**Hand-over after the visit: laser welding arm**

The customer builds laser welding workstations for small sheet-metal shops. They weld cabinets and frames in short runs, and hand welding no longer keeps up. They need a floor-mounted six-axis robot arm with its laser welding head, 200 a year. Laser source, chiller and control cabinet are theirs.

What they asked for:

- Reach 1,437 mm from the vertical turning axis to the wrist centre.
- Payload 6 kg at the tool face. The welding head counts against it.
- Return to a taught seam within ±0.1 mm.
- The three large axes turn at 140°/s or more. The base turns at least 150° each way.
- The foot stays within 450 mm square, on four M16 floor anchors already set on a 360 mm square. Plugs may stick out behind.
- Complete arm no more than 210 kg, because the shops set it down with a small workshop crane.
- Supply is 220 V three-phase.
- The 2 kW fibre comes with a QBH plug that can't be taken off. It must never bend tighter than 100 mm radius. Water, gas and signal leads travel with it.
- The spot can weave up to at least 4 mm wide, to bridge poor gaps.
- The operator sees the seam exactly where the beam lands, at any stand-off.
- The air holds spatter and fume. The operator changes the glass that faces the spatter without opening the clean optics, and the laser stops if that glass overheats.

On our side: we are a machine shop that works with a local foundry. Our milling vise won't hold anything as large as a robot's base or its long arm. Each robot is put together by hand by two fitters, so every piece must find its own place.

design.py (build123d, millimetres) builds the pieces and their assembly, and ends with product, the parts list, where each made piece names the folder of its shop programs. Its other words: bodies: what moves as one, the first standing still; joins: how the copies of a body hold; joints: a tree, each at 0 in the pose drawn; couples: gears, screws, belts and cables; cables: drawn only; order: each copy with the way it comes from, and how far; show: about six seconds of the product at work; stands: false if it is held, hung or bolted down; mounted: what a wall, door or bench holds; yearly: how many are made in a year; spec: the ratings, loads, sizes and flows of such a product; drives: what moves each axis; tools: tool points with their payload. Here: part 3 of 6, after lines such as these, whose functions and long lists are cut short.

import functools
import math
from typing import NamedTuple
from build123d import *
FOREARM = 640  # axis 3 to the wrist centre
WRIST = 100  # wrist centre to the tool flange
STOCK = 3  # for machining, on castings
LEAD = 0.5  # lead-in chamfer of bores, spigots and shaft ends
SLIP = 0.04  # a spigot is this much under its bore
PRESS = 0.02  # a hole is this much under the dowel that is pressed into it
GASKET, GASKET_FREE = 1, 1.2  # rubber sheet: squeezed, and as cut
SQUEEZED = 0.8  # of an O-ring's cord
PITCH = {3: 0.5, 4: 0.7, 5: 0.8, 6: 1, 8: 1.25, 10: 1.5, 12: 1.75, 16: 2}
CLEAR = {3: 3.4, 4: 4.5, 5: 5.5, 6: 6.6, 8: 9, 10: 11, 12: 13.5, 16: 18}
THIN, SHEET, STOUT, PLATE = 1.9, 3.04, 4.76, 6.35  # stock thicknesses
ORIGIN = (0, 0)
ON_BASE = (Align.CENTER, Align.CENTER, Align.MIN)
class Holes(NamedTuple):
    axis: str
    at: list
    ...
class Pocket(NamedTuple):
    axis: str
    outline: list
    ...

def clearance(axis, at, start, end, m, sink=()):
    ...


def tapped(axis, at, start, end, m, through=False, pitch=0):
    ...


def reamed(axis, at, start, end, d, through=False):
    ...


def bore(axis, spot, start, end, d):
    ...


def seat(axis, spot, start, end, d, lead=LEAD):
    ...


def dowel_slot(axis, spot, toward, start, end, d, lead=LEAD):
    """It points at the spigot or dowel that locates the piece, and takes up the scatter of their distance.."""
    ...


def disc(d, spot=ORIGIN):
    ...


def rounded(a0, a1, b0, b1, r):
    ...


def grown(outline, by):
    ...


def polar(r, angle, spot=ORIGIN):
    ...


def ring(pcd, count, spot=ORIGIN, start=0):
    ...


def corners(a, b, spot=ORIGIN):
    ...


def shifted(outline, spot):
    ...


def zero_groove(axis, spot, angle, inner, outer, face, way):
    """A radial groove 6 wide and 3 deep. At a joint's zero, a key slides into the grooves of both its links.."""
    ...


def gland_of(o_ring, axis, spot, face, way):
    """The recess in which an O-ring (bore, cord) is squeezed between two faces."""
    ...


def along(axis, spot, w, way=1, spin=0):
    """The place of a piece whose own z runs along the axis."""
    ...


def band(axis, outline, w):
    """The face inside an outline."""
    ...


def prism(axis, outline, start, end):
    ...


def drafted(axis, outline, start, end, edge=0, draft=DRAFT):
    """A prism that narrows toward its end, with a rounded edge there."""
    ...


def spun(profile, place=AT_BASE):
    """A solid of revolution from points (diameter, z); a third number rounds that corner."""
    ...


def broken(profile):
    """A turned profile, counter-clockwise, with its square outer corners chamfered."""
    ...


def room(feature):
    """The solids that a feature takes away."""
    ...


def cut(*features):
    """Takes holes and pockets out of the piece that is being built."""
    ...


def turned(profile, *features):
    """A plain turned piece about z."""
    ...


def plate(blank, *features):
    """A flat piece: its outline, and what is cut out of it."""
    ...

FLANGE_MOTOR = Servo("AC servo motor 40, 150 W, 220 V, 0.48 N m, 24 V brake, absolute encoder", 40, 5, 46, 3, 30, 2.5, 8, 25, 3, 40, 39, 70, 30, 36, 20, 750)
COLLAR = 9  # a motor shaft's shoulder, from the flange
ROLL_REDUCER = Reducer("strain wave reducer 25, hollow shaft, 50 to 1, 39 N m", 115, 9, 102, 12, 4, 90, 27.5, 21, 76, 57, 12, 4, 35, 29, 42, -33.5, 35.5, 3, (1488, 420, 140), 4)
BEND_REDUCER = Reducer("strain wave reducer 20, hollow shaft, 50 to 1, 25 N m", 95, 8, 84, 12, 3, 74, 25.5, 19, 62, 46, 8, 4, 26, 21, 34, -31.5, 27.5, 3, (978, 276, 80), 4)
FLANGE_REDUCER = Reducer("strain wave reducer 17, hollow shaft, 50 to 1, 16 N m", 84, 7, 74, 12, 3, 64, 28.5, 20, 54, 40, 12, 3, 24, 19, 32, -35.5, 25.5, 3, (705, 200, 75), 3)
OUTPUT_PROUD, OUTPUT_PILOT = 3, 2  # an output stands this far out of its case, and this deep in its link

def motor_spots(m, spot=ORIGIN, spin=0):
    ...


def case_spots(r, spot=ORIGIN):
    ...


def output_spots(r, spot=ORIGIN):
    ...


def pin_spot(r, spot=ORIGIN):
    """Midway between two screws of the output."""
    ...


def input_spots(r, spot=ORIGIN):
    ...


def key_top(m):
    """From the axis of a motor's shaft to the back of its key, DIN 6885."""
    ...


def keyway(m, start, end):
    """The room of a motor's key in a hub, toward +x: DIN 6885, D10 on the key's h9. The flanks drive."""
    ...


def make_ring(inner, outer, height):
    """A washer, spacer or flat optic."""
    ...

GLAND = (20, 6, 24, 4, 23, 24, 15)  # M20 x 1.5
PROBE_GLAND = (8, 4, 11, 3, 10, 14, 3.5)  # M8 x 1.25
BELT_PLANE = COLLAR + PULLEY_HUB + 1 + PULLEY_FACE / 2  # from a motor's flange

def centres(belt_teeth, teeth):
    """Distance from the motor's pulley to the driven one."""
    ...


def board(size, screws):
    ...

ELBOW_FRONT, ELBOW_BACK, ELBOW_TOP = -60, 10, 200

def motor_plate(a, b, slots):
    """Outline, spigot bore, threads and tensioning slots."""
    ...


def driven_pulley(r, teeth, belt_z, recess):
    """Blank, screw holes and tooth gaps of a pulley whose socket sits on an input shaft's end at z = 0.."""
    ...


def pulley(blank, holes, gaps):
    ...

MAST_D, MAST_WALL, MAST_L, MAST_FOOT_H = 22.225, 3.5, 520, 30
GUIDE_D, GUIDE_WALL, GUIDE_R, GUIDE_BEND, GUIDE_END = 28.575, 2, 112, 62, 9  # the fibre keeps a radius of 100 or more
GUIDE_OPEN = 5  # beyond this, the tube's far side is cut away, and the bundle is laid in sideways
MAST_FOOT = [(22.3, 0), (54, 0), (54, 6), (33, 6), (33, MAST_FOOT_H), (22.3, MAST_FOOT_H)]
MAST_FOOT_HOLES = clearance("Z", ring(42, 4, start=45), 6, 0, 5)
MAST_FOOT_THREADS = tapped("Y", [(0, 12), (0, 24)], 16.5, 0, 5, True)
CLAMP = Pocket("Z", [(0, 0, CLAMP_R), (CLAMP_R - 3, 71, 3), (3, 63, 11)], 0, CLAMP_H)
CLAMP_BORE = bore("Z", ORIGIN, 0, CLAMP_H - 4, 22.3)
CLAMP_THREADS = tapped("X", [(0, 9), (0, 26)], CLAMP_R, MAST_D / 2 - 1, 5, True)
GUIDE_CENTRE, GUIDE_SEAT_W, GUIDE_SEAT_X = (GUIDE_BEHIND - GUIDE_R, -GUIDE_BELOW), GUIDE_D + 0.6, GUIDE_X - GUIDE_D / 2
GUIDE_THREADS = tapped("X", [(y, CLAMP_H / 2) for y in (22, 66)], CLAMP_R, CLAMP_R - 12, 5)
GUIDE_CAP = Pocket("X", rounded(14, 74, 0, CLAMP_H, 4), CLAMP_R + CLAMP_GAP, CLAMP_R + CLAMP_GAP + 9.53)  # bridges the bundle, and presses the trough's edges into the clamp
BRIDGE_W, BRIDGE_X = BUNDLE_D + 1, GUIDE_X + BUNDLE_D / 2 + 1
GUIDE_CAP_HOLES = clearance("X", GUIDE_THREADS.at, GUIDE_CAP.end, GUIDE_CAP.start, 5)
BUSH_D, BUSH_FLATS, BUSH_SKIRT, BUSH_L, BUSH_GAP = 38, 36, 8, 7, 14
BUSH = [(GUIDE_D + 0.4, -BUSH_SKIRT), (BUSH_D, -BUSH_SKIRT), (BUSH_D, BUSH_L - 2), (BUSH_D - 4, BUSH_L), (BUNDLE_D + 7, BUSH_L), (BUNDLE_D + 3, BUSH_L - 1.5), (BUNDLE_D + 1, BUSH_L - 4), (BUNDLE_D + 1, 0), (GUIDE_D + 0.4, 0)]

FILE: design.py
BUSH_CUTS = [Pocket("Z", outline, -BUSH_SKIRT, BUSH_L) for outline in (rounded(0, BUSH_D, -BUSH_GAP / 2, BUSH_GAP / 2, 6.5), rounded(-20, 20, BUSH_FLATS / 2, BUSH_FLATS / 2 + 14, 6.5), rounded(-20, 20, -BUSH_FLATS / 2 - 14, -BUSH_FLATS / 2, 6.5))]
BUSH_HOLES = [clearance("Y", [(0, -BUSH_SKIRT / 2)], side * BUSH_FLATS / 2, side * (GUIDE_D / 2 - 0.5), 3) for side in (1, -1)]
BUSH_THREADS = [tapped("Y", h.at, h.way * GUIDE_D / 2, h.way * (GUIDE_D / 2 - GUIDE_WALL - 0.5), 3, True) for h in BUSH_HOLES]
ON_KNEE = Pos(0, -GUIDE_R, 0) * Rot(GUIDE_BEND, 0, 0) * Pos(0, GUIDE_R, 0)
ON_GUIDE_ENDS = [Pos(0, 0, -GUIDE_END) * Rot(180, 0, 0), ON_KNEE * Pos(0, 0, GUIDE_END)]


def make_guide_grommet():
    return turned(BUSH, *BUSH_CUTS, *BUSH_HOLES)


def make_mast_foot():
    return turned(MAST_FOOT, MAST_FOOT_HOLES, MAST_FOOT_THREADS)


def make_mast():
    with BuildPart() as mast:
        with BuildSketch():
            Circle(MAST_D / 2)
            Circle(MAST_D / 2 - MAST_WALL, mode=Mode.SUBTRACT)
        extrude(amount=MAST_L)
    return mast.part


def guide_groove(width, start, end):
    """A flat-bottomed groove that follows the guide's bend."""
    return along("X", GUIDE_CENTRE, start) * make_ring(2 * GUIDE_R - width, 2 * GUIDE_R + width, end - start)


def make_mast_clamp():
    with BuildPart() as clamp:
        add(plate(CLAMP, CLAMP_BORE, CLAMP_THREADS, GUIDE_THREADS))
        add(guide_groove(GUIDE_SEAT_W, GUIDE_SEAT_X, GUIDE_CAP.start), mode=Mode.SUBTRACT)
    return clamp.part


def make_guide_cap():
    with BuildPart() as cap:
        add(plate(GUIDE_CAP, GUIDE_CAP_HOLES))
        add(guide_groove(BRIDGE_W, GUIDE_CAP.start, BRIDGE_X), mode=Mode.SUBTRACT)
    return cap.part


def make_guide_tube():
    with BuildPart() as guide:
        with BuildLine(Plane.YZ):
            leg = Line((0, -GUIDE_END), (0, 0))
            bend = JernArc(leg @ 1, leg % 1, GUIDE_R, GUIDE_BEND)
            Line(bend @ 1, bend @ 1 + (bend % 1) * GUIDE_END)
        with BuildSketch(Plane.XY.offset(-GUIDE_END)):
            Circle(GUIDE_D / 2)
            Circle(GUIDE_D / 2 - GUIDE_WALL, mode=Mode.SUBTRACT)
            split(bisect_by=Plane.YZ.offset(GUIDE_OPEN), keep=Keep.BOTTOM)
        sweep()
        add([end * hole for end in ON_GUIDE_ENDS for h in BUSH_THREADS for hole in room(h)], mode=Mode.SUBTRACT)
    return guide.part


# ---------------------------------------------------------------- forearm: origin on axis 4 above axis 3
TUBE_D, TUBE_REAR, TUBE_FRONT = 126, ELBOW_FRONT - 2, -280
ROLL_OUT_Y = ELBOW_FRONT - ROLL_REDUCER.out_z
TUBE_WEB, TUBE_RING = 13, 22  # under the screws of reducer 4, and round the threads of the neck's
NECK_D, NECK_BORE, NECK_SPIGOT, NECK_PILOT, NECK_FLANGE, NECK_PCD = 86, 68, 90, 4, 16, 108  # with the forearm off, the screws of reducer 4 are in sight and reach through the tube's mouth
NECK_SPOTS, NECK_PIN = ring(NECK_PCD, 8, start=22.5), [(0, -NECK_PCD / 2)]

TUBE_REAR_FACE = bore("Y", ORIGIN, TUBE_REAR + STOCK + 3, TUBE_REAR, 150)
TUBE_SKIRT = bore("Y", ORIGIN, TUBE_REAR, ROLL_OUT_Y + OUTPUT_PILOT, ROLL_REDUCER.od + 2)
TUBE_SEAT = seat("Y", ORIGIN, TUBE_SKIRT.end, ROLL_OUT_Y, ROLL_REDUCER.out_d)
TUBE_WAY = bore("Y", ORIGIN, ROLL_OUT_Y, ROLL_OUT_Y - TUBE_WEB - 4, 46)
TUBE_BACK_FACE = bore("Y", ORIGIN, ROLL_OUT_Y - TUBE_WEB - 5, ROLL_OUT_Y - TUBE_WEB, 68)  # under the washers
TUBE_HOLES = clearance("Y", output_spots(ROLL_REDUCER), ROLL_OUT_Y, TUBE_BACK_FACE.end, ROLL_REDUCER.out_screw)
TUBE_FRONT_FACE = bore("Y", ORIGIN, TUBE_FRONT - STOCK - 3, TUBE_FRONT, 150)
TUBE_MOUTH = seat("Y", ORIGIN, TUBE_FRONT, TUBE_FRONT + TUBE_RING, NECK_SPIGOT)
NECK_THREADS = tapped("Y", NECK_SPOTS, TUBE_FRONT, TUBE_FRONT + 14, 6)
TUBE_SLOT = dowel_slot("Y", *pin_spot(ROLL_REDUCER), ORIGIN, ROLL_OUT_Y, ROLL_OUT_Y - 6, ROLL_REDUCER.pin)
TUBE_FRONT_PIN = reamed("Y", NECK_PIN, TUBE_FRONT, TUBE_FRONT + 5, 4 - PRESS)
TUBE_ZERO = zero_groove("Y", ORIGIN, 90, 55, TUBE_D / 2 + 3, TUBE_REAR, -1)


@functools.cache
def roll_tube_skin():
    rear, front, r = TUBE_REAR + STOCK, TUBE_FRONT - STOCK, TUBE_D / 2 + 1
    with BuildPart() as skin:
        add(prism("Y", disc(TUBE_D), front - STOCK, rear + STOCK))
        with BuildSketch(Plane.YZ):  # both ends fall away from the parting
            Polygon((front - 2, 0), (front, -r), (rear, -r), (rear + 2, 0), (rear, r), (front, r), align=None)
        extrude(amount=r, both=True, mode=Mode.INTERSECT)
    return skin.part


@functools.cache
def roll_tube_room():
    rear, front, inner, mouth = TUBE_REAR + STOCK + 3, TUBE_FRONT - STOCK - 3, TUBE_D - 12, NECK_SPIGOT - 2 * STOCK
    floor = TUBE_BACK_FACE.end - STOCK
    return spun([(0, front), (mouth, front), (mouth, TUBE_MOUTH.end), (inner, TUBE_MOUTH.end, 6), (inner, floor - 5, 8), (70, floor), (40, floor), (40, TUBE_SKIRT.end + STOCK), (111, TUBE_SKIRT.end + STOCK), (111, rear), (0, rear)], along("Y", ORIGIN, 0))


def make_roll_tube():
    with BuildPart() as tube:
        add(roll_tube_skin())
        add(roll_tube_room(), mode=Mode.SUBTRACT)
        cut(TUBE_REAR_FACE, TUBE_SKIRT, TUBE_SEAT, TUBE_WAY, TUBE_BACK_FACE, TUBE_HOLES, TUBE_SLOT, TUBE_ZERO)
        cut(TUBE_FRONT_FACE, TUBE_MOUTH, NECK_THREADS, TUBE_FRONT_PIN)
    return tube.part


BEND = (-FOREARM, 0)
FORK, FORK_ROOT = 45, -FOREARM + 126  # half the gap, and where it begins
SIDE_LEFT, SIDE_RIGHT = -55, 72
BEND_OUT_X = 41
BEND_SEAT_X = BEND_OUT_X + BEND_REDUCER.out_z
BEND_TEETH, BEND_BELT = 30, 95
BEND_MOTOR_SPOT = (-FOREARM + centres(BEND_BELT, BEND_TEETH), 0)
BEND_SLOTS = (45, 15)
BEARING, BALL_CIRCLE, BALL_D, BALLS = (50, 65, 7), 57.5, 3.75, 28  # thin section 61810-2RS
SEAL_RIM, SEAL_GROOVE, SEAL_LIP = (0.5, 1.2), 0.8, 0.15  # of its seals: the rim, from the bearing's face, its groove's depth, and how far the lip is stretched
GASKET_INSET = 0.5
WRIST_LEAD_D, SADDLE_SCREWS, SADDLE_T, FOREARM_SADDLE = 6, ring(21, 2), 1.5, (-460, 36)  # motor 6's leads and their two saddles
BEND_ZERO = [(38, 30)]  # from axis 5: with the wrist straight, a 4 mm pin goes through the fork into it


def forearm_outline(wrist_r, rear, half, corner):
    return [(*BEND, wrist_r), (rear - corner, corner - half, corner), (rear - corner, half - corner, corner)]


LEFT_OUTLINE = forearm_outline(66, -390, 61, 30)
MIDDLE_OUTLINE = forearm_outline(68, -384, 63, 32)
RIGHT_OUTLINE = forearm_outline(64, -402, 47, 30)
LEFT_SPOTS = [(y, side * z) for y, z in ((-425, 48), (-550, 51), (-678, 37)) for side in (1, -1)]
LEFT_WINDOW = rounded(-486, -412, -34, 18, 14)
RIGHT_SPOTS = [(y, side * z) for y, z in ((-452, 37.5), (-560, 46), (-680, 36)) for side in (1, -1)]

RIGHT_FACE = Pocket("X", grown(MIDDLE_OUTLINE, 14), SIDE_RIGHT + STOCK + 1, SIDE_RIGHT)
BEND_RECESS = bore("X", BEND, SIDE_RIGHT, BEND_SEAT_X - BEND_REDUCER.flange_t, BEND_REDUCER.od + 2)
BEND_PILOT = seat("X", BEND, BEND_RECESS.end, FORK, BEND_REDUCER.pilot)
BEND_CASE_THREADS = tapped("X", case_spots(BEND_REDUCER, BEND), BEND_RECESS.end, FORK, BEND_REDUCER.screw, True)
BEND_PLATE_SPOTS = corners(*BEND_SLOTS, BEND_MOTOR_SPOT)
BEND_PLATE_THREADS = tapped("X", BEND_PLATE_SPOTS, SIDE_RIGHT, SIDE_RIGHT - 9, 5)
RIGHT_THREADS = tapped("X", RIGHT_SPOTS, SIDE_RIGHT, SIDE_RIGHT - 9, 4)
LEFT_FACE = Pocket("X", grown(MIDDLE_OUTLINE, 14), SIDE_LEFT - STOCK - 1, SIDE_LEFT)
STUB_SEAT = seat("X", BEND, SIDE_LEFT, -FORK, BEARING[1] + 1)
STUB_THREADS = tapped("X", ring(78, 4, BEND, 45), SIDE_LEFT, -FORK, 4, True)
FORK_ZERO = reamed("X", shifted(BEND_ZERO, BEND), SIDE_LEFT, -FORK, 4, True)
LEFT_THREADS = tapped("X", LEFT_SPOTS, SIDE_LEFT, -FORK, 4, True)
SADDLE_THREADS = tapped("X", shifted([(y, x) for x, y in SADDLE_SCREWS], FOREARM_SADDLE), SIDE_LEFT, -FORK, 3, True)
NECK_END = bore("Y", ORIGIN, TUBE_FRONT + 10, TUBE_FRONT + NECK_PILOT, 100)
NECK_SHOULDER = bore("Y", ORIGIN, TUBE_FRONT + 10, TUBE_FRONT, 150)  # round the spigot
NECK_BACK_FACE, NECK_ROOT = bore("Y", ORIGIN, TUBE_FRONT - NECK_FLANGE - 8, TUBE_FRONT - NECK_FLANGE, 150), NECK_PCD - 13  # under the washers, from that diameter out
NECK_HOLES = clearance("Y", NECK_SPOTS, NECK_BACK_FACE.end, TUBE_FRONT, 6)
NECK_SLOT = dowel_slot("Y", *NECK_PIN, ORIGIN, TUBE_FRONT, TUBE_FRONT - 6, 4)
GLAND_PLATE_THREADS = tapped("Y", ring((NECK_BORE + NECK_SPIGOT) / 2, 3), NECK_END.end, NECK_END.end - 7, 3)


@functools.cache
def forearm_skin():
    flange, rear = TUBE_FRONT - NECK_FLANGE, TUBE_FRONT + STOCK
    right = [(0, MIDDLE_OUTLINE), (38, forearm_outline(66.5, -389, 58, 31)), (SIDE_RIGHT + STOCK, grown(RIGHT_OUTLINE, -0.4))]
    with BuildPart() as skin:
        loft([band("X", MIDDLE_OUTLINE, 0), band("X", LEFT_OUTLINE, SIDE_LEFT - STOCK)])
        loft([band("X", outline, x) for x, outline in right])
        add(spun([(0, -404), (104, -404), (104, -380, 30), (NECK_D, -345, 60), (NECK_D, flange - STOCK - 1.5, 3), (TUBE_D, flange - STOCK), (TUBE_D, rear), (NECK_SPIGOT + 8, rear + 1), (NECK_SPIGOT + 6, rear + 4), (0, rear + 6)], along("Y", ORIGIN, 0)))
    return skin.part


@functools.cache
def forearm_room():
    """Neck, motor room and their windows."""
    y = BEND_MOTOR_SPOT[0]
    with BuildPart() as hollow:
        loft([band("X", rounded(FORK_ROOT + 7, rear, -half, half, r), x) for x, rear, half, r in ((-FORK, -398, 54, 24), (0, -392, 56, 24), (SIDE_RIGHT - 15, -408, 43, 24))], ruled=True)
        add(spun([(0, -412), (88, -412), (88, -380, 30), (NECK_D - 16, -345, 60), (NECK_D - 16, -315), (NECK_BORE, -295), (NECK_BORE, TUBE_FRONT + 10), (0, TUBE_FRONT + 10)], along("Y", ORIGIN, 0)))
        add(prism("X", rounded(y - 34, y + 40, -32, 32, 4), 0, SIDE_RIGHT + STOCK))
        add(prism("X", LEFT_WINDOW, 0, SIDE_LEFT - STOCK))
    return hollow.part


def fork_room():
    with BuildPart() as gap:
        add(prism("Z", rounded(-FORK, FORK, -FOREARM - 100, FORK_ROOT, 6), -80, 80))
        add(spun([(0, SIDE_LEFT - STOCK), (STUB_SEAT.outline[0][2] * 2 - 6, SIDE_LEFT - STOCK), (STUB_SEAT.outline[0][2] * 2 - 6, 0), (BEND_REDUCER.pilot - 6, 0), (BEND_REDUCER.pilot - 6, BEND_RECESS.end + STOCK),
                  (BEND_REDUCER.od - 4, BEND_RECESS.end + STOCK), (BEND_REDUCER.od - 4, SIDE_RIGHT + STOCK), (0, SIDE_RIGHT + STOCK)], along("X", BEND, 0)))
    return gap.part


def around(pocket, d, lead):
    """What a pocket takes away round a spigot of diameter d."""
    way, depth = 1 if pocket.start > pocket.end else -1, abs(pocket.start - pocket.end)
    inner = [(d - 2 * lead, 0), (d - 2 * lead, NECK_PILOT - depth), (d, NECK_PILOT - lead - depth)]
    return spun([*inner, (d, -depth), (2 * pocket.outline[0][2], -depth), (2 * pocket.outline[0][2], 0)], along(pocket.axis, ORIGIN, pocket.start, way))

def make_forearm():
    with BuildPart() as forearm:
        add(forearm_skin())
        add([forearm_room(), fork_room()], mode=Mode.SUBTRACT)
        cut(RIGHT_FACE, BEND_RECESS, BEND_PILOT, BEND_CASE_THREADS, BEND_PLATE_THREADS, RIGHT_THREADS)
        cut(LEFT_FACE, STUB_SEAT, STUB_THREADS, FORK_ZERO, LEFT_THREADS, SADDLE_THREADS)
        add(around(NECK_SHOULDER, NECK_SPIGOT - SLIP, LEAD), mode=Mode.SUBTRACT)
        add(along("Y", ORIGIN, NECK_BACK_FACE.start) * make_ring(NECK_ROOT, 2 * NECK_BACK_FACE.outline[0][2], NECK_BACK_FACE.end - NECK_BACK_FACE.start), mode=Mode.SUBTRACT)
        cut(NECK_END, NECK_HOLES, NECK_SLOT, GLAND_PLATE_THREADS)
    return forearm.part


GLAND_PLATE = bore("Y", ORIGIN, NECK_END.end, NECK_END.end + STOUT, NECK_SPIGOT - 2)  # shuts the neck; its gland takes the twist of axis 4 off the lead's branches
GLAND_PLATE_HOLES = clearance("Y", GLAND_PLATE_THREADS.at, GLAND_PLATE.end, GLAND_PLATE.start, 3)
NECK_GLAND = tapped("Y", [ORIGIN], GLAND_PLATE.start, GLAND_PLATE.end, GLAND[0], True, 1.5)


def make_gland_plate():
    return plate(GLAND_PLATE, GLAND_PLATE_HOLES, NECK_GLAND)


class Cover(NamedTuple):
    """A forearm cover: its rim lies at x, and it rises by depth."""
    outline: list
    spots: list
    x: float
    depth: float
    slope: float

    @property
    def way(self):
        return 1 if self.depth > 0 else -1

    @property
    def rim(self):
        return Pocket("X", grown(self.outline, 14), self.x - self.way * (STOCK + 1), self.x)

    @property
    def holes(self):
        return clearance("X", self.spots, self.x + self.depth, self.x, 4, (8, COVER_SINK))

    def lugs(self, d):
        """Each screw's post, drawn out to the wall."""
        return [[(y, z, d / 2), (*polar(6, math.degrees(math.atan2(z, min(y + FOREARM, 0))), (y, z)), d / 2 - 1)] for y, z in self.spots]


COVER_WALL, COVER_SINK, COVER_POST = 4, 5, 13
SIDE_COVER = Cover(LEFT_OUTLINE, LEFT_SPOTS, SIDE_LEFT - GASKET, -26, 14)
BELT_COVER = Cover(RIGHT_OUTLINE, RIGHT_SPOTS, SIDE_RIGHT + GASKET, 36, 3)


def cover_skin(c):
    low = c.x - c.way * STOCK
    return drafted("X", grown(c.outline, STOCK * math.tan(math.radians(c.slope)) - 0.3), low, c.x + c.depth, 7, c.slope)


def cover_room(c):
    low, top = c.x - c.way * STOCK, c.x + c.depth - c.way * COVER_WALL
    with BuildPart() as hollow:
        add(drafted("X", grown(c.outline, -COVER_WALL), low, top, 3, c.slope))
        add([drafted("X", lug, top + c.way, low - c.way) for lug in c.lugs(COVER_POST)], mode=Mode.SUBTRACT)
    return hollow.part


def forearm_cover(c):
    with BuildPart() as cover:
        add(cover_skin(c))
        add(cover_room(c), mode=Mode.SUBTRACT)
        cut(c.rim, c.holes)
    return cover.part


def make_side_cover():
    return forearm_cover(SIDE_COVER)


def make_belt_cover():
    return forearm_cover(BELT_COVER)


def gasket_opening(c, less=0):
    with BuildSketch() as opening:
        add(band("Z", grown(c.outline, -COVER_WALL - 1 - less), 0))
        for lug in c.lugs(COVER_POST - 2 + 2 * less):
            add(band("Z", lug, 0), mode=Mode.SUBTRACT)
    return opening.face()


def gasket(c):
    with BuildPart() as seal:
        with BuildSketch(Plane.YZ.offset(c.x - c.way * GASKET)):
            add(band("Z", grown(c.outline, -GASKET_INSET), 0))
            add(gasket_opening(c), mode=Mode.SUBTRACT)
            with Locations(*c.spots):
                Circle(CLEAR[4] / 2, mode=Mode.SUBTRACT)
        extrude(amount=c.way * GASKET_FREE)
    return seal.part


def make_side_gasket():
    return gasket(SIDE_COVER)


def make_belt_gasket():
    return gasket(BELT_COVER)


BEND_MOTOR_PLATE = motor_plate(53, 31, BEND_SLOTS)
BEND_INPUT_X = BEND_SEAT_X - BEND_REDUCER.in_z
BEND_PULLEY = driven_pulley(BEND_REDUCER, BEND_TEETH, SIDE_RIGHT + BELT_PLANE - BEND_INPUT_X, 35)


def make_bend_motor_plate():
    return plate(*BEND_MOTOR_PLATE)


def make_bend_pulley():
    return pulley(*BEND_PULLEY)


# ---------------------------------------------------------------- wrist: origin at the wrist centre
WRIST_HALF = BEND_OUT_X + OUTPUT_PILOT
BEARING_X = 3 - WRIST_HALF  # it is sunk, and the stub's collar reaches into the bore before it, 0.5 clear: a labyrinth ahead of its seal
BEARING_Z = BEARING_X - SIDE_LEFT  # from the stub's flange
BEARING_FLOAT = 0.5  # the inner ring slides on the stub; the reducer's bearing alone locates the wrist
STUB_BORE = 43
STUB = [(STUB_BORE, -5), (88, -5), (88, 0), (BEARING[1] + 1 - SLIP, 0), (BEARING[1] + 1 - SLIP, 9), (BEARING[1] - 1, 9), (BEARING[1] - 1, BEARING_Z - 1), (54, BEARING_Z - 1), (54, BEARING_Z - BEARING_FLOAT),
        (BEARING[0] - 0.02, BEARING_Z - BEARING_FLOAT), (BEARING[0] - 0.02, BEARING_Z + BEARING[2]), (STUB_BORE, BEARING_Z + BEARING[2])]
STUB_HOLES = clearance("Z", ring(78, 4, start=45), -5, 0, 4)
FLANGE_T = 10
FLANGE_OUT_Y = -WRIST + FLANGE_T
FLANGE_SEAT_Y = FLANGE_OUT_Y + FLANGE_REDUCER.out_z
CUP_FLANGE, CUP_D, CUP_NECK, CUP_BORE, FLANGE_MOTOR_Y = 5, 68, 54, 39, -10
WRIST_FRONT = FLANGE_SEAT_Y + CUP_FLANGE
NOSE_L = 20

WRIST_BLOCK = Pocket("Y", rounded(-WRIST_HALF, WRIST_HALF, -WRIST_HALF, WRIST_HALF, 9), WRIST_HALF, WRIST_FRONT + NOSE_L)
WRIST_NOSE = bore("Y", ORIGIN, WRIST_FRONT, WRIST_FRONT + NOSE_L, FLANGE_REDUCER.od)
CUP_SEAT = seat("Y", ORIGIN, WRIST_FRONT, -37, CUP_D)
WRIST_WAY = bore("Y", ORIGIN, WRIST_HALF, CUP_SEAT.end, 56)
FLANGE_CASE_THREADS = tapped("Y", case_spots(FLANGE_REDUCER), WRIST_FRONT, WRIST_FRONT + 9, FLANGE_REDUCER.screw)
WRIST_CAP_THREADS = tapped("Y", ring(72, 4, start=45), WRIST_HALF, WRIST_HALF - 8, 3)
BEARING_SEAT = seat("X", ORIGIN, -WRIST_HALF, BEARING_X + BEARING[2], BEARING[1] - 0.02)
LEAD_CARRIER_D = 61
LEAD_CARRIER_SEAT = seat("X", ORIGIN, BEARING_SEAT.end, BEARING_SEAT.end + 4, LEAD_CARRIER_D)
WRIST_WELL = bore("X", ORIGIN, LEAD_CARRIER_SEAT.end, BEND_OUT_X - 8, 58)
WRIST_PILOT = seat("X", ORIGIN, WRIST_HALF, BEND_OUT_X, BEND_REDUCER.out_d)
WRIST_HOLES = clearance("X", output_spots(BEND_REDUCER), BEND_OUT_X, WRIST_WELL.end, BEND_REDUCER.out_screw)
WRIST_SLOT = dowel_slot("X", *[(y, -z) for y, z in pin_spot(BEND_REDUCER)], ORIGIN, BEND_OUT_X, BEND_OUT_X - 6, BEND_REDUCER.pin)
WRIST_ZERO = reamed("X", BEND_ZERO, -WRIST_HALF, 6 - WRIST_HALF, 4)
FLANGE_ZERO = reamed("Z", [(0, -30)], WRIST_HALF, WRIST_HALF - 6, 3)  # a two-pin gauge joins this hole to the one in the tool flange's rim


def make_stub_axle():
    return turned(STUB, STUB_HOLES)


def make_bearing_ring(outer):
    bore_d, outer_d, width = BEARING
    d0, d1 = (BALL_CIRCLE + 0.6 * BALL_D, outer_d) if outer else (bore_d, BALL_CIRCLE - 0.6 * BALL_D)
    with BuildPart() as race:
        with BuildSketch(Plane.XZ) as section:
            with Locations(((d0 + d1) / 4, width / 2)):
                Rectangle((d1 - d0) / 2, width)
            chamfer(section.vertices(), 0.04 * width)
            with Locations((BALL_CIRCLE / 2, width / 2)):
                Circle(0.52 * BALL_D, mode=Mode.SUBTRACT)
            if outer:  # the seals' grooves
                with Locations((d0 / 2, width / 2)), GridLocations(0, width - sum(SEAL_RIM), 1, 2):
                    Rectangle(2 * SEAL_GROOVE, SEAL_RIM[1] - SEAL_RIM[0], mode=Mode.SUBTRACT)
        revolve(axis=Axis.Z)
    return race.part


def make_bearing_balls():
    with BuildPart() as balls:
        with BuildSketch(Plane.XZ):  # the cage
            with Locations((BALL_CIRCLE / 2, BEARING[2] / 2 + 0.2 * BALL_D)):
                Rectangle(0.35 * BALL_D, 0.8 * BALL_D)
        revolve(axis=Axis.Z)
        with Locations((0, 0, BEARING[2] / 2)), PolarLocations(BALL_CIRCLE / 2, BALLS):
            Sphere(BALL_D / 2)
    return balls.part


def make_bearing_seal():
    """It stands in a groove of the outer ring, and its lip runs on the inner."""
    inner, outer, (front, back) = BALL_CIRCLE - 0.6 * BALL_D - 2 * SEAL_LIP, BALL_CIRCLE + 0.6 * BALL_D + 2 * SEAL_GROOVE, SEAL_RIM
    return spun([(inner, front), (outer, front), (outer, back), (inner + 1, back), (inner, front + 0.2)])


# The lead carrier turns with the wrist, inside the stub. Motor 6's two leads come through it and are saddled to its end, so that beyond it they only bend, in a free bow under the side cover.
LEAD_CARRIER_L, LEAD_CARRIER_BORE, CARRIER_SADDLE = 38, 27, 13.5
LEAD_CARRIER = [(LEAD_CARRIER_BORE + 4, 0), (LEAD_CARRIER_D + 0.06, 0), (LEAD_CARRIER_D + 0.06, 3.5), (STUB_BORE - 1, 3.5), (STUB_BORE - 1, LEAD_CARRIER_L),
                (LEAD_CARRIER_BORE + 2, LEAD_CARRIER_L), (LEAD_CARRIER_BORE, LEAD_CARRIER_L - 2), (LEAD_CARRIER_BORE, 2)]
LEAD_CARRIER_THREADS = tapped("Z", shifted(SADDLE_SCREWS, (0, CARRIER_SADDLE)), LEAD_CARRIER_L, LEAD_CARRIER_L - 7.5, 3)


def make_lead_carrier():
    return turned(LEAD_CARRIER, LEAD_CARRIER_THREADS)


def make_lead_saddle():
    """Two leads lie side by side along y, on the face z = 0."""
    leads = [(side * WRIST_LEAD_D / 2, WRIST_LEAD_D / 2, WRIST_LEAD_D / 2) for side in (-1, 1)]
    with BuildPart() as saddle:
        add(prism("Y", rounded(-WRIST_LEAD_D - 1.2, WRIST_LEAD_D + 1.2, -5, WRIST_LEAD_D + 1.2, 4), -3, 3))
        split(bisect_by=Plane.XY)
        add(prism("Z", [(*spot, 3) for spot in SADDLE_SCREWS], 0, SADDLE_T))
        cut(Pocket("Y", leads, -3, 3), Pocket("Y", rounded(-WRIST_LEAD_D, WRIST_LEAD_D, -3, WRIST_LEAD_D / 2, 0.1), -3, 3), clearance("Z", SADDLE_SCREWS, SADDLE_T, 0, 3))
    return saddle.part


def make_wrist_body():
    with BuildPart() as wrist:
        add(room(WRIST_BLOCK) + room(WRIST_NOSE))
        cut(CUP_SEAT, FLANGE_CASE_THREADS, WRIST_WAY, WRIST_CAP_THREADS)
        cut(BEARING_SEAT, LEAD_CARRIER_SEAT, WRIST_WELL, WRIST_PILOT, WRIST_HOLES, WRIST_SLOT, WRIST_ZERO, FLANGE_ZERO)
    return wrist.part


CUP_L = FLANGE_MOTOR_Y - FLANGE_SEAT_Y  # along z from reducer 6's seat
MOTOR_CUP = [(FLANGE_REDUCER.pilot, 0), (FLANGE_REDUCER.od, 0), (FLANGE_REDUCER.od, CUP_FLANGE), (CUP_D - SLIP, CUP_FLANGE), (CUP_D - SLIP, 32), (CUP_NECK, 32), (CUP_NECK, CUP_L), (FLANGE_MOTOR.spigot, CUP_L),
             (FLANGE_MOTOR.spigot, CUP_L - 7), (CUP_BORE, CUP_L - 7), (CUP_BORE, FLANGE_REDUCER.depth + 0.5), (FLANGE_REDUCER.pilot, FLANGE_REDUCER.depth + 0.5)]
CUP_HOLES = clearance("Z", case_spots(FLANGE_REDUCER), 0, CUP_FLANGE, FLANGE_REDUCER.screw)
CUP_THREADS = tapped("Z", motor_spots(FLANGE_MOTOR), CUP_L, CUP_L - 8, FLANGE_MOTOR.screw)
FLANGE_INPUT_Y = FLANGE_SEAT_Y - FLANGE_REDUCER.in_z
COUPLING_L, COUPLING_HUB = FLANGE_MOTOR_Y - COLLAR - FLANGE_INPUT_Y, 18
COUPLING = [(FLANGE_REDUCER.in_d, -3), (37, -3), (37, 6), (COUPLING_HUB, 6), (COUPLING_HUB, COUPLING_L), (FLANGE_MOTOR.shaft, COUPLING_L), (FLANGE_MOTOR.shaft, 0), (FLANGE_REDUCER.in_d, 0)]
COUPLING_HOLES = clearance("Z", input_spots(FLANGE_REDUCER), 6, 0, FLANGE_REDUCER.in_screw)
COUPLING_SET_Z = COUPLING_L - 4  # one set screw bears on the key, the other on the shaft
COUPLING_THREADS = [tapped(axis, [(0, COUPLING_SET_Z)], COUPLING_HUB / 2, end, 4, True) for axis, end in (("X", key_top(FLANGE_MOTOR)), ("Y", FLANGE_MOTOR.shaft / 2))]
CUP_KEY_WAYS = [Holes(h.axis, [(0, COUPLING_SET_Z - FLANGE_REDUCER.in_z)], CUP_NECK / 2, CUP_BORE / 2 - 0.5, 6) for h in COUPLING_THREADS]
WRIST_CAP = [(56, 0), (82, 0), (82, 3), (61, 3), (61, 72), (57, 74), (0, 74), (0, 71), (56, 71)]
WRIST_CAP_HOLES = clearance("Z", WRIST_CAP_THREADS.at, 3, 0, 3)
# Tool face: spigot 62 h6, eight M4 on a 56 circle, pin hole 4 H7
TOOL_SPIGOT = 62
TOOL_FLANGE = [(18, -2.5), (FLANGE_REDUCER.shaft + 7 - SLIP, -2.5), (FLANGE_REDUCER.shaft + 7 - SLIP, 0), (TOOL_SPIGOT - 0.02, 0), (TOOL_SPIGOT - 0.02, FLANGE_T), (18, FLANGE_T)]
TOOL_FLANGE_HOLES = clearance("Z", output_spots(FLANGE_REDUCER), FLANGE_T, 0, FLANGE_REDUCER.out_screw, (6, 4))
TOOL_SPOTS, TOOL_PIN = ring(56, 8, start=22.5), [(28, 0)]
TOOL_THREADS = tapped("Z", TOOL_SPOTS, FLANGE_T, 0, 4, True)
TOOL_PIN_HOLE = reamed("Z", TOOL_PIN, FLANGE_T, FLANGE_T - 5, 4 - PRESS)
TOOL_FLANGE_SLOT = dowel_slot("Z", *pin_spot(FLANGE_REDUCER), ORIGIN, 0, 5.5, FLANGE_REDUCER.pin, lead=0)
TOOL_ZERO = reamed("Y", [(0, 3.5)], TOOL_SPIGOT / 2, TOOL_SPIGOT / 2 - 5, FLANGE_ZERO.d)


def make_motor_cup():
    return turned(MOTOR_CUP, CUP_HOLES, CUP_THREADS, *CUP_KEY_WAYS)


def make_coupling():
    with BuildPart() as coupling:
        add(turned(COUPLING, COUPLING_HOLES, *(h._replace(end=0) for h in COUPLING_THREADS)))
        add(keyway(FLANGE_MOTOR, 0, COUPLING_L), mode=Mode.SUBTRACT)
    return coupling.part


def make_wrist_cap():
    return turned(WRIST_CAP, WRIST_CAP_HOLES)


def make_tool_flange():
    return turned(TOOL_FLANGE, TOOL_FLANGE_HOLES, TOOL_THREADS, TOOL_PIN_HOLE, TOOL_FLANGE_SLOT, TOOL_ZERO)


# ---------------------------------------------------------------- welding head: origin on the tool face
ADAPTER_L, ADAPTER_SPIGOT, BACK_T = 25, 48, 7.94
HEAD_X, HEAD_BOTTOM, HEAD_TOP = 90, -73, 57
HEAD_REAR, HEAD_FRONT, FACE_Y = -ADAPTER_L - BACK_T, -135.5, -145
HEAD_SLOPE = (-70, 40)  # the top slopes from this y down to this z at the rear
BEAM_Y, BEAM_Z, FIBRE_X, NOZZLE_X = -106, -8, -23, 50
FIBRE, NOZZLE = (FIBRE_X, BEAM_Y), (NOZZLE_X, BEAM_Y)
BENCH_Y, BENCH_T = -84, 7  # the wall that carries the galvanometer
LENS_D, LENS_T, APERTURE = 30, 5, 25
SWING = 0.35  # of the first mirror, each way: behind the 200 mm lens the wobble is 5 mm wide
PORT, PORT_PITCH, PORT_DEPTH = 32, 1.5, 12.5  # the thread of every port in the beam's way
PORT_RING, GALVO_RING, KNOB_RING, GLASS_RING = (PORT, 2), (22, 1.5), (12, 1.5), (24, 2)  # FKM O-rings keep the fume out of the optics

ADAPTER = [(TOOL_SPIGOT, -4), (78, -4), (78, ADAPTER_L), (ADAPTER_SPIGOT - SLIP, ADAPTER_L), (ADAPTER_SPIGOT - SLIP, ADAPTER_L + 4), (42, ADAPTER_L + 4), (42, 0), (TOOL_SPIGOT, 0)]
ADAPTER_HOLES = clearance("Z", TOOL_SPOTS, ADAPTER_L, 0, 4)
ADAPTER_SLOT = dowel_slot("Z", *TOOL_PIN, ORIGIN, 0, 6, 4, lead=0)
ADAPTER_PIN = reamed("Z", [(-x, z) for x, z in TOOL_PIN], ADAPTER_L, ADAPTER_L - 5, 4 - PRESS)
TIE_SPOTS, TIE_Y = [(x, z) for x in (-80, 80) for z in (-50, 32)], -75  # outside the sealed room: the head comes off with its optics shut
BACK_PLATE = Pocket("Y", rounded(-HEAD_X, HEAD_X, HEAD_BOTTOM, HEAD_SLOPE[1], 4), -ADAPTER_L, HEAD_REAR)
BACK_SEAT = seat("Y", ORIGIN, -ADAPTER_L, HEAD_REAR, ADAPTER_SPIGOT)
BACK_SLOT = dowel_slot("Y", *ADAPTER_PIN.at, ORIGIN, -ADAPTER_L, -ADAPTER_L - 6, 4)
BACK_HOLES = clearance("Y", TOOL_SPOTS, -ADAPTER_L, HEAD_REAR, 4)
BACK_THREADS = tapped("Y", TIE_SPOTS, -ADAPTER_L, HEAD_REAR, 5, True)
BACK_DOWELS = reamed("Y", [(x, -62) for x in (-81, 81)], -ADAPTER_L, HEAD_REAR, 4 - PRESS, True)


def make_head_adapter():
    return turned(ADAPTER, ADAPTER_HOLES, ADAPTER_SLOT, ADAPTER_PIN)


def make_head_back_plate():
    return plate(BACK_PLATE, BACK_SEAT, BACK_SLOT, BACK_HOLES, BACK_THREADS, BACK_DOWELS)


HEAD_BLOCK = Pocket("Y", rounded(-HEAD_X, HEAD_X, HEAD_BOTTOM, HEAD_TOP, 4), HEAD_FRONT, HEAD_REAR)
HEAD_ROOF, HEAD_FLOOR, HEAD_SIDE, MIRROR_WALL = HEAD_TOP - 11, HEAD_BOTTOM + 11, HEAD_X - 4, HEAD_X - 9
BETWEEN_TIES = (-42, 24)
OPTICS_ROOM = [Pocket("Y", rounded(*sides, 10), HEAD_FRONT, BENCH_Y) for sides in ((-46, 72, HEAD_FLOOR, HEAD_ROOF), (40, MIRROR_WALL, *BETWEEN_TIES))]
WIRING_ROOM = Pocket("Y", rounded(-HEAD_SIDE, -54, -60, 45, 10), HEAD_FRONT, TIE_Y)  # it opens into the rear room
REAR_ROOM = [Pocket("Y", rounded(*sides, 10), HEAD_REAR, BENCH_Y + BENCH_T) for sides in ((-72, 72, HEAD_BOTTOM + 4, HEAD_SLOPE[1] - 4), (-HEAD_SIDE, HEAD_SIDE, *BETWEEN_TIES))]
TIE_WELLS = clearance("Y", TIE_SPOTS[2:], HEAD_FRONT, HEAD_REAR, 5, (9.5, TIE_Y - HEAD_FRONT))
TIE_HOLES = clearance("Y", TIE_SPOTS, HEAD_REAR, TIE_Y, 5)
HEAD_DOWEL = reamed("Y", BACK_DOWELS.at[1:], HEAD_REAR, HEAD_REAR - 6, 4)
HEAD_SLOT = dowel_slot("Y", BACK_DOWELS.at[0], HEAD_DOWEL.at[0], HEAD_DOWEL.start, HEAD_DOWEL.end, HEAD_DOWEL.d)
GALVO_SPOT, GALVO_D, GALVO_FLANGE, GALVO_SCREWS, GALVO_PIN = (FIBRE_X, BEAM_Z), 22, 4, ring(32, 2), [(16, 9)]
GALVO_GLAND = gland_of(GALVO_RING, "Y", GALVO_SPOT, BENCH_Y, 1)
GALVO_SEAT = seat("Y", GALVO_SPOT, GALVO_GLAND.end, BENCH_Y + BENCH_T, GALVO_D)
GALVO_THREADS = tapped("Y", shifted(GALVO_SCREWS, GALVO_SPOT), BENCH_Y, BENCH_Y + BENCH_T, 3, True)
BENCH_PIN = reamed("Y", shifted(GALVO_PIN, GALVO_SPOT), BENCH_Y + BENCH_T, BENCH_Y, 3 - PRESS, True)
# The beam is centred from outside: two screws draw the mirror's holder, on two pins, against three that tilt it. A 15 degree turn moves the spot 0.3.
PUSH_SPOTS, PULL_SPOTS, HOLDER_PIN_SPOTS = (shifted(spots, (BEAM_Y, BEAM_Z)) for spots in ([(-13, 17), (-13, -17), (13, 0)], [(-6, 11), (-6, -11)], [(10, 14), (10, -14)]))
PUSH_THREADS = tapped("X", PUSH_SPOTS, HEAD_X, MIRROR_WALL, 3, True)
PULL_HOLES = clearance("X", PULL_SPOTS, HEAD_X, MIRROR_WALL, 3, (6, 3.5))
WALL_PINS = reamed("X", HOLDER_PIN_SPOTS, HEAD_X, MIRROR_WALL, 3 - PRESS, True)
OPTICS_SPOTS = [*((x, z) for x in (-32, 14, 60) for z in (-67, 51)), (-50, -36), (-50, 20), (84.5, -30), (84.5, 12)]
OPTICS_THREADS = tapped("Y", OPTICS_SPOTS, HEAD_FRONT, HEAD_FRONT + 6, 3)
FACE_SPOTS = [(x, z) for x in (-83, 83) for z in (-67, 51)]
FACE_THREADS = tapped("Y", FACE_SPOTS, HEAD_FRONT, HEAD_FRONT + 8, 3)
BLOCK_SCREWS = (23, 25)
COLLIMATOR_SPOTS = corners(*BLOCK_SCREWS, FIBRE)
COLLIMATOR_THREADS = tapped("Z", COLLIMATOR_SPOTS, HEAD_TOP, HEAD_TOP - 7.2, 4)
INLET_GLAND, CAMERA_GLAND, DUMP_GLAND = (gland_of(PORT_RING, "Z", *place) for place in ((FIBRE, HEAD_TOP, -1), (NOZZLE, HEAD_TOP, -1), (FIBRE, HEAD_BOTTOM, 1)))
BEAM_INLET = seat("Z", FIBRE, INLET_GLAND.end, HEAD_ROOF - 1, PORT)
CAMERA_THREAD = tapped("Z", [NOZZLE], HEAD_TOP, HEAD_ROOF - 1, PORT, True, PORT_PITCH)
SIGNAL_THREAD = tapped("Z", [(-76, -103)], HEAD_TOP, HEAD_ROOF - 6, 16, True, 1.5)
WINDOW_SPOTS = corners(*BLOCK_SCREWS, NOZZLE)
WINDOW_THREADS = tapped("Z", WINDOW_SPOTS, HEAD_BOTTOM, HEAD_BOTTOM + 7.2, 4)
FLOOR_PINS = reamed("Z", ring(44, 2, NOZZLE), HEAD_BOTTOM, HEAD_BOTTOM + 5, 3 - PRESS)
BEAM_OUTLET = Holes("Z", [NOZZLE], HEAD_BOTTOM, HEAD_FLOOR + 1, APERTURE)
DUMP_THREAD = tapped("Z", [FIBRE], HEAD_BOTTOM, HEAD_FLOOR + 1, PORT, True, PORT_PITCH)
PURGE_THREAD = tapped("X", [(-42, -8)], -HEAD_X, -HEAD_SIDE, 6, True)
PROBE_WAY = tapped("X", [(-52, -26)], HEAD_X, HEAD_SIDE, PROBE_GLAND[0], True)


def make_head_body():
    with BuildPart() as body:
        add(room(HEAD_BLOCK))
        with BuildSketch(Plane.YZ):
            Polygon((HEAD_SLOPE[0], HEAD_TOP), (HEAD_REAR, HEAD_SLOPE[1]), (HEAD_REAR, HEAD_TOP), align=None)
        extrude(amount=HEAD_X, both=True, mode=Mode.SUBTRACT)
        cut(*REAR_ROOM, TIE_HOLES, HEAD_DOWEL, HEAD_SLOT, BENCH_PIN)
        cut(*OPTICS_ROOM, WIRING_ROOM, TIE_WELLS, GALVO_GLAND, GALVO_SEAT, GALVO_THREADS, OPTICS_THREADS, FACE_THREADS)
        cut(COLLIMATOR_THREADS, INLET_GLAND, BEAM_INLET, CAMERA_GLAND, CAMERA_THREAD, SIGNAL_THREAD)
        cut(WINDOW_THREADS, FLOOR_PINS, BEAM_OUTLET, DUMP_GLAND, DUMP_THREAD)
        cut(PUSH_THREADS, PULL_HOLES, WALL_PINS, PROBE_WAY, PURGE_THREAD)
    return body.part


OPTICS_SIDE = [(66, -61.5, 9), (80, -51, 7.5), (80, 35, 7.5), (66, 45.5, 9)]  # clear of the face plate's screws
OPTICS_GASKET = Pocket("Y", [(-50, -66.5, 4), *OPTICS_SIDE, (-50, 50.5, 4)], HEAD_FRONT, HEAD_FRONT - GASKET_FREE)
OPTICS_LID = OPTICS_GASKET._replace(start=HEAD_FRONT - GASKET, end=HEAD_FRONT - GASKET - THIN)
OPTICS_HOLES = clearance("Y", OPTICS_SPOTS, OPTICS_LID.end, HEAD_FRONT, 3)
TIE_WAYS = Holes("Y", TIE_WELLS.at, OPTICS_LID.end, HEAD_FRONT, TIE_WELLS.sink[0])


def optics_opening(less=0):
    with BuildSketch() as opening:
        add([band("Z", grown(part.outline, -less), 0) for part in OPTICS_ROOM])
    return opening.face()


def make_optics_gasket():
    return plate(OPTICS_GASKET, *(part._replace(start=OPTICS_LID.end) for part in OPTICS_ROOM), OPTICS_HOLES, TIE_WAYS)


def make_optics_lid():
    return plate(OPTICS_LID, OPTICS_HOLES, TIE_WAYS)


DISPLAY, DISPLAY_HALF, DISPLAY_H = (11, 5), 46, 11
FACE_PLATE = Pocket("Y", grown(HEAD_BLOCK.outline, -0.2), HEAD_FRONT, FACE_Y)
FACE_ROOM = Pocket("Y", grown([*OPTICS_SIDE, *((-x, z, r) for x, z, r in OPTICS_SIDE[::-1])], 0.4), HEAD_FRONT, FACE_Y + 3)
FACE_HOLES = clearance("Y", FACE_SPOTS, FACE_Y, HEAD_FRONT, 3)
DISPLAY_SPOTS = corners(40, 33, (DISPLAY[0], -1))
DISPLAY_HOLES = clearance("Y", DISPLAY_SPOTS, FACE_Y, FACE_ROOM.end, 3)
MONITOR_BOARD_SIZE, MONITOR_BOARD_SCREWS, MONITOR_BOARD_SPOT, PROBE_PLUG = (62, 52), (27, 22), (DISPLAY[0], 16), 14
MONITOR_THREADS = tapped("Y", corners(*MONITOR_BOARD_SCREWS, MONITOR_BOARD_SPOT), FACE_Y, FACE_ROOM.end, 3, True)
FACE_WAY = Pocket("Y", rounded(DISPLAY[0] - 26, DISPLAY[0] + 22, -36, -14, 7), FACE_Y, FACE_ROOM.end)
DISPLAY_COVER = Pocket("Y", rounded(DISPLAY[0] - DISPLAY_HALF, DISPLAY[0] + DISPLAY_HALF, DISPLAY[1] - DISPLAY_HALF, DISPLAY[1] + DISPLAY_HALF, 7), FACE_PLATE.end - DISPLAY_H, FACE_PLATE.end)
DISPLAY_ROOM = Pocket("Y", rounded(DISPLAY[0] - 34, DISPLAY[0] + 34, DISPLAY[1] - 42, DISPLAY[1] + 42, 6), DISPLAY_COVER.end, DISPLAY_COVER.start + 2)
DISPLAY_THREADS = tapped("Y", DISPLAY_SPOTS, DISPLAY_COVER.end, DISPLAY_COVER.end - 6, 3)
PANE = rounded(DISPLAY[0] - 17, DISPLAY[0] + 17, 12, 31, 2)
PANE_SEAT = Pocket("Y", PANE, DISPLAY_COVER.start, DISPLAY_COVER.start + 1)
PANE_WINDOW = Pocket("Y", rounded(DISPLAY[0] - 15, DISPLAY[0] + 15, 14, 29, 2), PANE_SEAT.end, DISPLAY_ROOM.end)
DISPLAY_LINE = Pocket("Y", [(DISPLAY[0] - 20, 4, 0.8), (DISPLAY[0] + 20, 4, 0.8)], DISPLAY_COVER.start, DISPLAY_COVER.start + 0.5)
DISPLAY_DIMPLE = bore("Y", (DISPLAY[0] - 14, -29), DISPLAY_COVER.start, DISPLAY_COVER.start + 1, 5)
DISPLAY_EDGE = 2
PANE_BLANK = PANE_SEAT._replace(outline=grown(PANE, -0.15))


def make_head_face_plate():
    return plate(FACE_PLATE, FACE_ROOM, FACE_HOLES, DISPLAY_HOLES, MONITOR_THREADS, FACE_WAY)


def make_display_cover():
    with BuildPart() as cover:
        add(room(DISPLAY_COVER))
        chamfer(cover.faces().sort_by(Axis.Y)[0].edges(), DISPLAY_EDGE)
        cut(DISPLAY_ROOM, DISPLAY_THREADS, PANE_SEAT, PANE_WINDOW, DISPLAY_LINE, DISPLAY_DIMPLE)
    return cover.part


def make_display_pane():
    return plate(PANE_BLANK)


def make_monitor_board():
    return board(MONITOR_BOARD_SIZE, MONITOR_BOARD_SCREWS)


def make_galvo():
    """Its flange lies on z = 0, the shaft points to +z."""
    with BuildPart() as galvo:
        add(spun(broken([(0, -40), (GALVO_D - SLIP, -40), (GALVO_D - SLIP, 0), (0, 0)])))
        add(prism("Z", rounded(-20, 20, -15, 15, 5), 0, GALVO_FLANGE))
        cut(clearance("Z", GALVO_SCREWS, GALVO_FLANGE, 0, 3), reamed("Z", GALVO_PIN, GALVO_FLANGE, 0, 3, True), bore("Z", ORIGIN, GALVO_FLANGE, -30, 5.06))
    return galvo.part


def make_galvo_mirror():
    """The mirror's face lies on the axis."""
    with BuildPart() as rotor:
        add(spun([(0, -29.9), (5, -29.9), (5, 8), (8, 8), (8, 14), (0, 14)]))
        with Locations((0, -1, BENCH_Y - BEAM_Y)):
            Box(28, 2, 20)
    return rotor.part


MIRROR_T, MIRROR = 3, (34, 26)  # dichroic, at 45 degrees
MIRROR_BACK = NOZZLE_X + BEAM_Z + MIRROR_T * math.sqrt(2)  # x + z on the holder's slope
HOLDER_X, HOLDER_TOP, HOLDER_FOOT, HOLDER_R = MIRROR_WALL - 1, BEAM_Z + 22, BEAM_Z - 20, 2
HOLDER_SLOPE = [(MIRROR_BACK + HOLDER_R * math.sqrt(2) - z, z, HOLDER_R) for z in (HOLDER_TOP - HOLDER_R, HOLDER_FOOT + HOLDER_R)]
HOLDER = Pocket("Y", [*HOLDER_SLOPE, *((HOLDER_X - r, z, r) for _, z, r in HOLDER_SLOPE[::-1])], BEAM_Y - 17, BEAM_Y + 17)
HOLDER_THREADS = tapped("X", PULL_SPOTS, HOLDER_X, HOLDER_X - 7, 3)
HOLDER_PIN_HOLES = reamed("X", HOLDER_PIN_SPOTS, HOLDER_X, HOLDER_X - 3, 3.03)  # play for half a degree of tilt
HOLDER_SIGHT = bore("Z", NOZZLE, HOLDER_TOP, BEAM_Z - 5, 16)
HOLDER_LEAK = bore("X", (BEAM_Y, BEAM_Z), HOLDER_X, NOZZLE_X - 6, 18)  # what passes the mirror misses its glue, and ends on the body's wall


def make_mirror_holder():
    return plate(HOLDER, HOLDER_THREADS, HOLDER_PIN_HOLES, HOLDER_SIGHT, HOLDER_LEAK)


def make_dichroic_mirror():
    with BuildPart() as mirror_:
        Box(*MIRROR, MIRROR_T, align=ON_BASE)
    return mirror_.part


COLLIMATOR_TOP, COLLIMATOR_HALF = HEAD_TOP + 58, (30, 32)
COLLIMATOR_BEVEL, COLLIMATOR_BEVEL_W = 14, 8
COLLIMATOR_BLOCK = Pocket("Z", rounded(FIBRE_X - COLLIMATOR_HALF[0], FIBRE_X + COLLIMATOR_HALF[0], BEAM_Y - COLLIMATOR_HALF[1], BEAM_Y + COLLIMATOR_HALF[1], 3), COLLIMATOR_TOP, HEAD_TOP)
COLLIMATOR_HOLES = clearance("Z", COLLIMATOR_SPOTS, COLLIMATOR_TOP, HEAD_TOP, 4, (7.5, 14))
BARREL_THREAD = Holes("Z", [FIBRE], COLLIMATOR_TOP, COLLIMATOR_TOP - PORT_DEPTH, PORT, "tap", True, pitch=PORT_PITCH)
BARREL_RELIEF = bore("Z", FIBRE, BARREL_THREAD.end, BARREL_THREAD.end - 3, PORT - PORT_PITCH)
COLLIMATOR_CELL = bore("Z", FIBRE, BARREL_RELIEF.end, BARREL_RELIEF.end - LENS_T, LENS_D + 0.1)
COLLIMATOR_SPIGOT = bore("Z", FIBRE, HEAD_TOP - 6, HEAD_TOP, PORT - SLIP)
COLLIMATOR_WAY = Holes("Z", [FIBRE], COLLIMATOR_CELL.end, COLLIMATOR_SPIGOT.start, APERTURE)
KNOB_THREAD = tapped("Y", [(FIBRE_X, HEAD_TOP + 30)], BEAM_Y - COLLIMATOR_HALF[1], BEAM_Y, 12, True, 1)  # port for inspecting the lens
KNOB_GLAND = gland_of(KNOB_RING, "Y", KNOB_THREAD.at[0], KNOB_THREAD.start, 1)
WATER_SPOT = (BEAM_Y + 18.5, HEAD_TOP + 30)
WATER_WAY = Holes("X", [WATER_SPOT], FIBRE_X - COLLIMATOR_HALF[0], FIBRE_X + COLLIMATOR_HALF[0], 4.2)
WATER_THREADS = [Holes("X", [WATER_SPOT], FIBRE_X + side * COLLIMATOR_HALF[0], FIBRE_X + side * (COLLIMATOR_HALF[0] - 7), 5, "tap", False, pitch=PITCH[5]) for side in (-1, 1)]


def make_collimator_block():
    rear = BEAM_Y + COLLIMATOR_HALF[1]
    with BuildPart() as block:
        add(room(COLLIMATOR_BLOCK) + room(COLLIMATOR_SPIGOT))
        chamfer(block.faces().sort_by(Axis.Z)[0].edges(), LEAD)
        with BuildSketch(Plane.YZ.offset(FIBRE_X)):
            Polygon((rear - COLLIMATOR_BEVEL_W, COLLIMATOR_TOP), (rear, COLLIMATOR_TOP - COLLIMATOR_BEVEL), (rear, COLLIMATOR_TOP), align=None)
        extrude(amount=COLLIMATOR_HALF[0], both=True, mode=Mode.SUBTRACT)
        cut(COLLIMATOR_HOLES, BARREL_THREAD, BARREL_RELIEF, COLLIMATOR_CELL, COLLIMATOR_WAY, KNOB_GLAND, KNOB_THREAD, WATER_WAY, *WATER_THREADS)
    return block.part

class Thread(NamedTuple):
    """A fine thread on a turned piece, from its mouth to its end along z."""
    male: bool
    d: float
    pitch: float
    start: float
    end: float


def relief_d(t):
    return t.d - 1.2 * t.pitch - 0.4


def stud(t):
    """Outline of a threaded spigot with its relief, from its tip to the shoulder at z = 0."""
    return [(t.d, t.start), (t.d, t.end), (relief_d(t), t.end), (relief_d(t), 0)]


BARREL_L, RING_CORD = 62, 2  # the barrel's nose holds the lens down through an O-ring
BARREL_NOSE = COLLIMATOR_TOP - BARREL_RELIEF.end - SQUEEZED * RING_CORD
PORT_STUD = Thread(True, PORT, PORT_PITCH, -10, -2.5)
BARREL_THREADS = [PORT_STUD, Thread(False, 30, 1, BARREL_L, BARREL_L - 10)]
BARREL = [(APERTURE, -BARREL_NOSE), (29.4, -BARREL_NOSE), (29.4, PORT_STUD.start), *stud(PORT_STUD), (46, 0), (46, BARREL_L), (30, BARREL_L), (30, BARREL_L - 13), (APERTURE, BARREL_L - 13)]
KNOB_THREADS = [Thread(True, 12, 1, -9, -2)]
KNOB = [(0, KNOB_THREADS[0].start), *stud(KNOB_THREADS[0]), (27, 0), (27, 6), (22, 9.5), (12, 11), (0, 11)]
DUMP_THREADS = [PORT_STUD]
DUMP = [(24, PORT_STUD.start), *stud(PORT_STUD), (52, 0), (52, 7), (44, 12), (24, 14), (0, 14), (0, 10.2), (24, 3)]  # its hollow cone traps what passes the swing mirror


def make_collimator_barrel():
    return turned(BARREL)


def make_inspection_knob():
    return turned(KNOB)


def make_beam_dump():
    return turned(DUMP)


def make_lens():
    return spun([(0, 0), (LENS_D, 0), (LENS_D, LENS_T), (0, LENS_T)])


def make_fibre_socket():
    """QBH receptacle, with the lever of its bayonet."""
    with BuildPart() as socket:
        add(turned([(16, -8), (30, -8), (30, 0), (44, 0), (44, 20), (40, 23), (30, 26), (16, 26)]))
        add(prism("Y", [(19, 3, 2), (28, 17, 1.5), (19, 17, 2)], -3, 3))
    return socket.part


def make_fibre_plug():
    """QBH plug; the shoulder lies on z = 0."""
    ribs = [p for z in range(40, 80, 8) for p in ((22, z - 1), (20.5, z), (22, z + 1))]
    return turned([(0, -31), (15.96, -31), (15.96, 0), (26, 0), (26, 6), (22, 8), *ribs, (22, 160), (0, 160)])


def make_fibre_guard():
    return turned([(0, 160), (27, 160), (27, 192), (20, 200), (0, 200)])


def make_camera_tube():
    """C-mount on top; the seams part its focus and iris rings."""
    low, iris, focus = ([(d, z - 0.5), (d - 1, z), (d, z + 0.5)] for d, z in ((37, 14), (42, 34), (42, 42)))
    return spun([(20, -9), (PORT, -9), (PORT, 0), (41, 0), (41, 2), (37, 2), *low, (37, 26), (42, 26), *iris, *focus, (42, 88), (25.4, 88), (25.4, 92), (20, 92)])


CAMERA_Z, CAMERA_H = HEAD_TOP + 88, 56


def make_camera():
    with BuildPart() as camera:
        Box(50, 56, CAMERA_H, align=ON_BASE)
        chamfer(camera.edges(), 3)
        cut(bore("Z", ORIGIN, 0, 6, 25.4), Pocket("Y", rounded(-17, 17, 8, CAMERA_H - 8, 3), -28, -27))
    return camera.part


def make_camera_plug():
    return spun([(0, 0), (9, 0), (9, 12), (13, 12), (13, 44, 2), (0, 44)])


def make_signal_socket():
    """M12 panel socket with the cable's plug in it."""
    return spun([(8, -10), (16, -10), (16, 0), (20, 0), (20, 5), (15, 5), (15, 12), (19, 12), (19, 48, 2), (11, 56), (8, 56)])


WINDOW_BOTTOM, DRAWER_Z, DRAWER_H, DRAWER_W = HEAD_BOTTOM - 62, HEAD_BOTTOM - 17, 12, 38
WINDOW_HALF = (28, 32)
WINDOW_FRONT = BEAM_Y - WINDOW_HALF[1]
WINDOW_BLOCK = Pocket("Z", rounded(NOZZLE_X - WINDOW_HALF[0], NOZZLE_X + WINDOW_HALF[0], WINDOW_FRONT, BEAM_Y + WINDOW_HALF[1], 3), HEAD_BOTTOM, WINDOW_BOTTOM)
WINDOW_HOLES = clearance("Z", WINDOW_SPOTS, WINDOW_BOTTOM, HEAD_BOTTOM, 4, (7.5, 8))
FOCUS_CELL = bore("Z", NOZZLE, HEAD_BOTTOM, HEAD_BOTTOM - LENS_T - SQUEEZED * RING_CORD, LENS_D + 0.1)
INNER_GLASS, INNER_RING = (25, 2), (23, 1)  # it covers the focus lens while the drawer is out; the lens presses it down through its O-ring
INNER_CELL = bore("Z", NOZZLE, FOCUS_CELL.end, FOCUS_CELL.end - INNER_GLASS[1] - SQUEEZED * INNER_RING[1], INNER_GLASS[0] + 0.1)
NOZZLE_PORT, WINDOW_APERTURE = 36, 22
NOZZLE_THREAD = Holes("Z", [NOZZLE], WINDOW_BOTTOM, WINDOW_BOTTOM + PORT_DEPTH, NOZZLE_PORT, "tap", True, pitch=PORT_PITCH)
NOZZLE_RELIEF = bore("Z", NOZZLE, NOZZLE_THREAD.end, WINDOW_BOTTOM + 17, NOZZLE_PORT - PORT_PITCH)
WINDOW_WAY = Holes("Z", [NOZZLE], FOCUS_CELL.end, NOZZLE_RELIEF.end, WINDOW_APERTURE)
WINDOW_DOWEL = reamed("Z", FLOOR_PINS.at[:1], HEAD_BOTTOM, HEAD_BOTTOM - 6, 3)
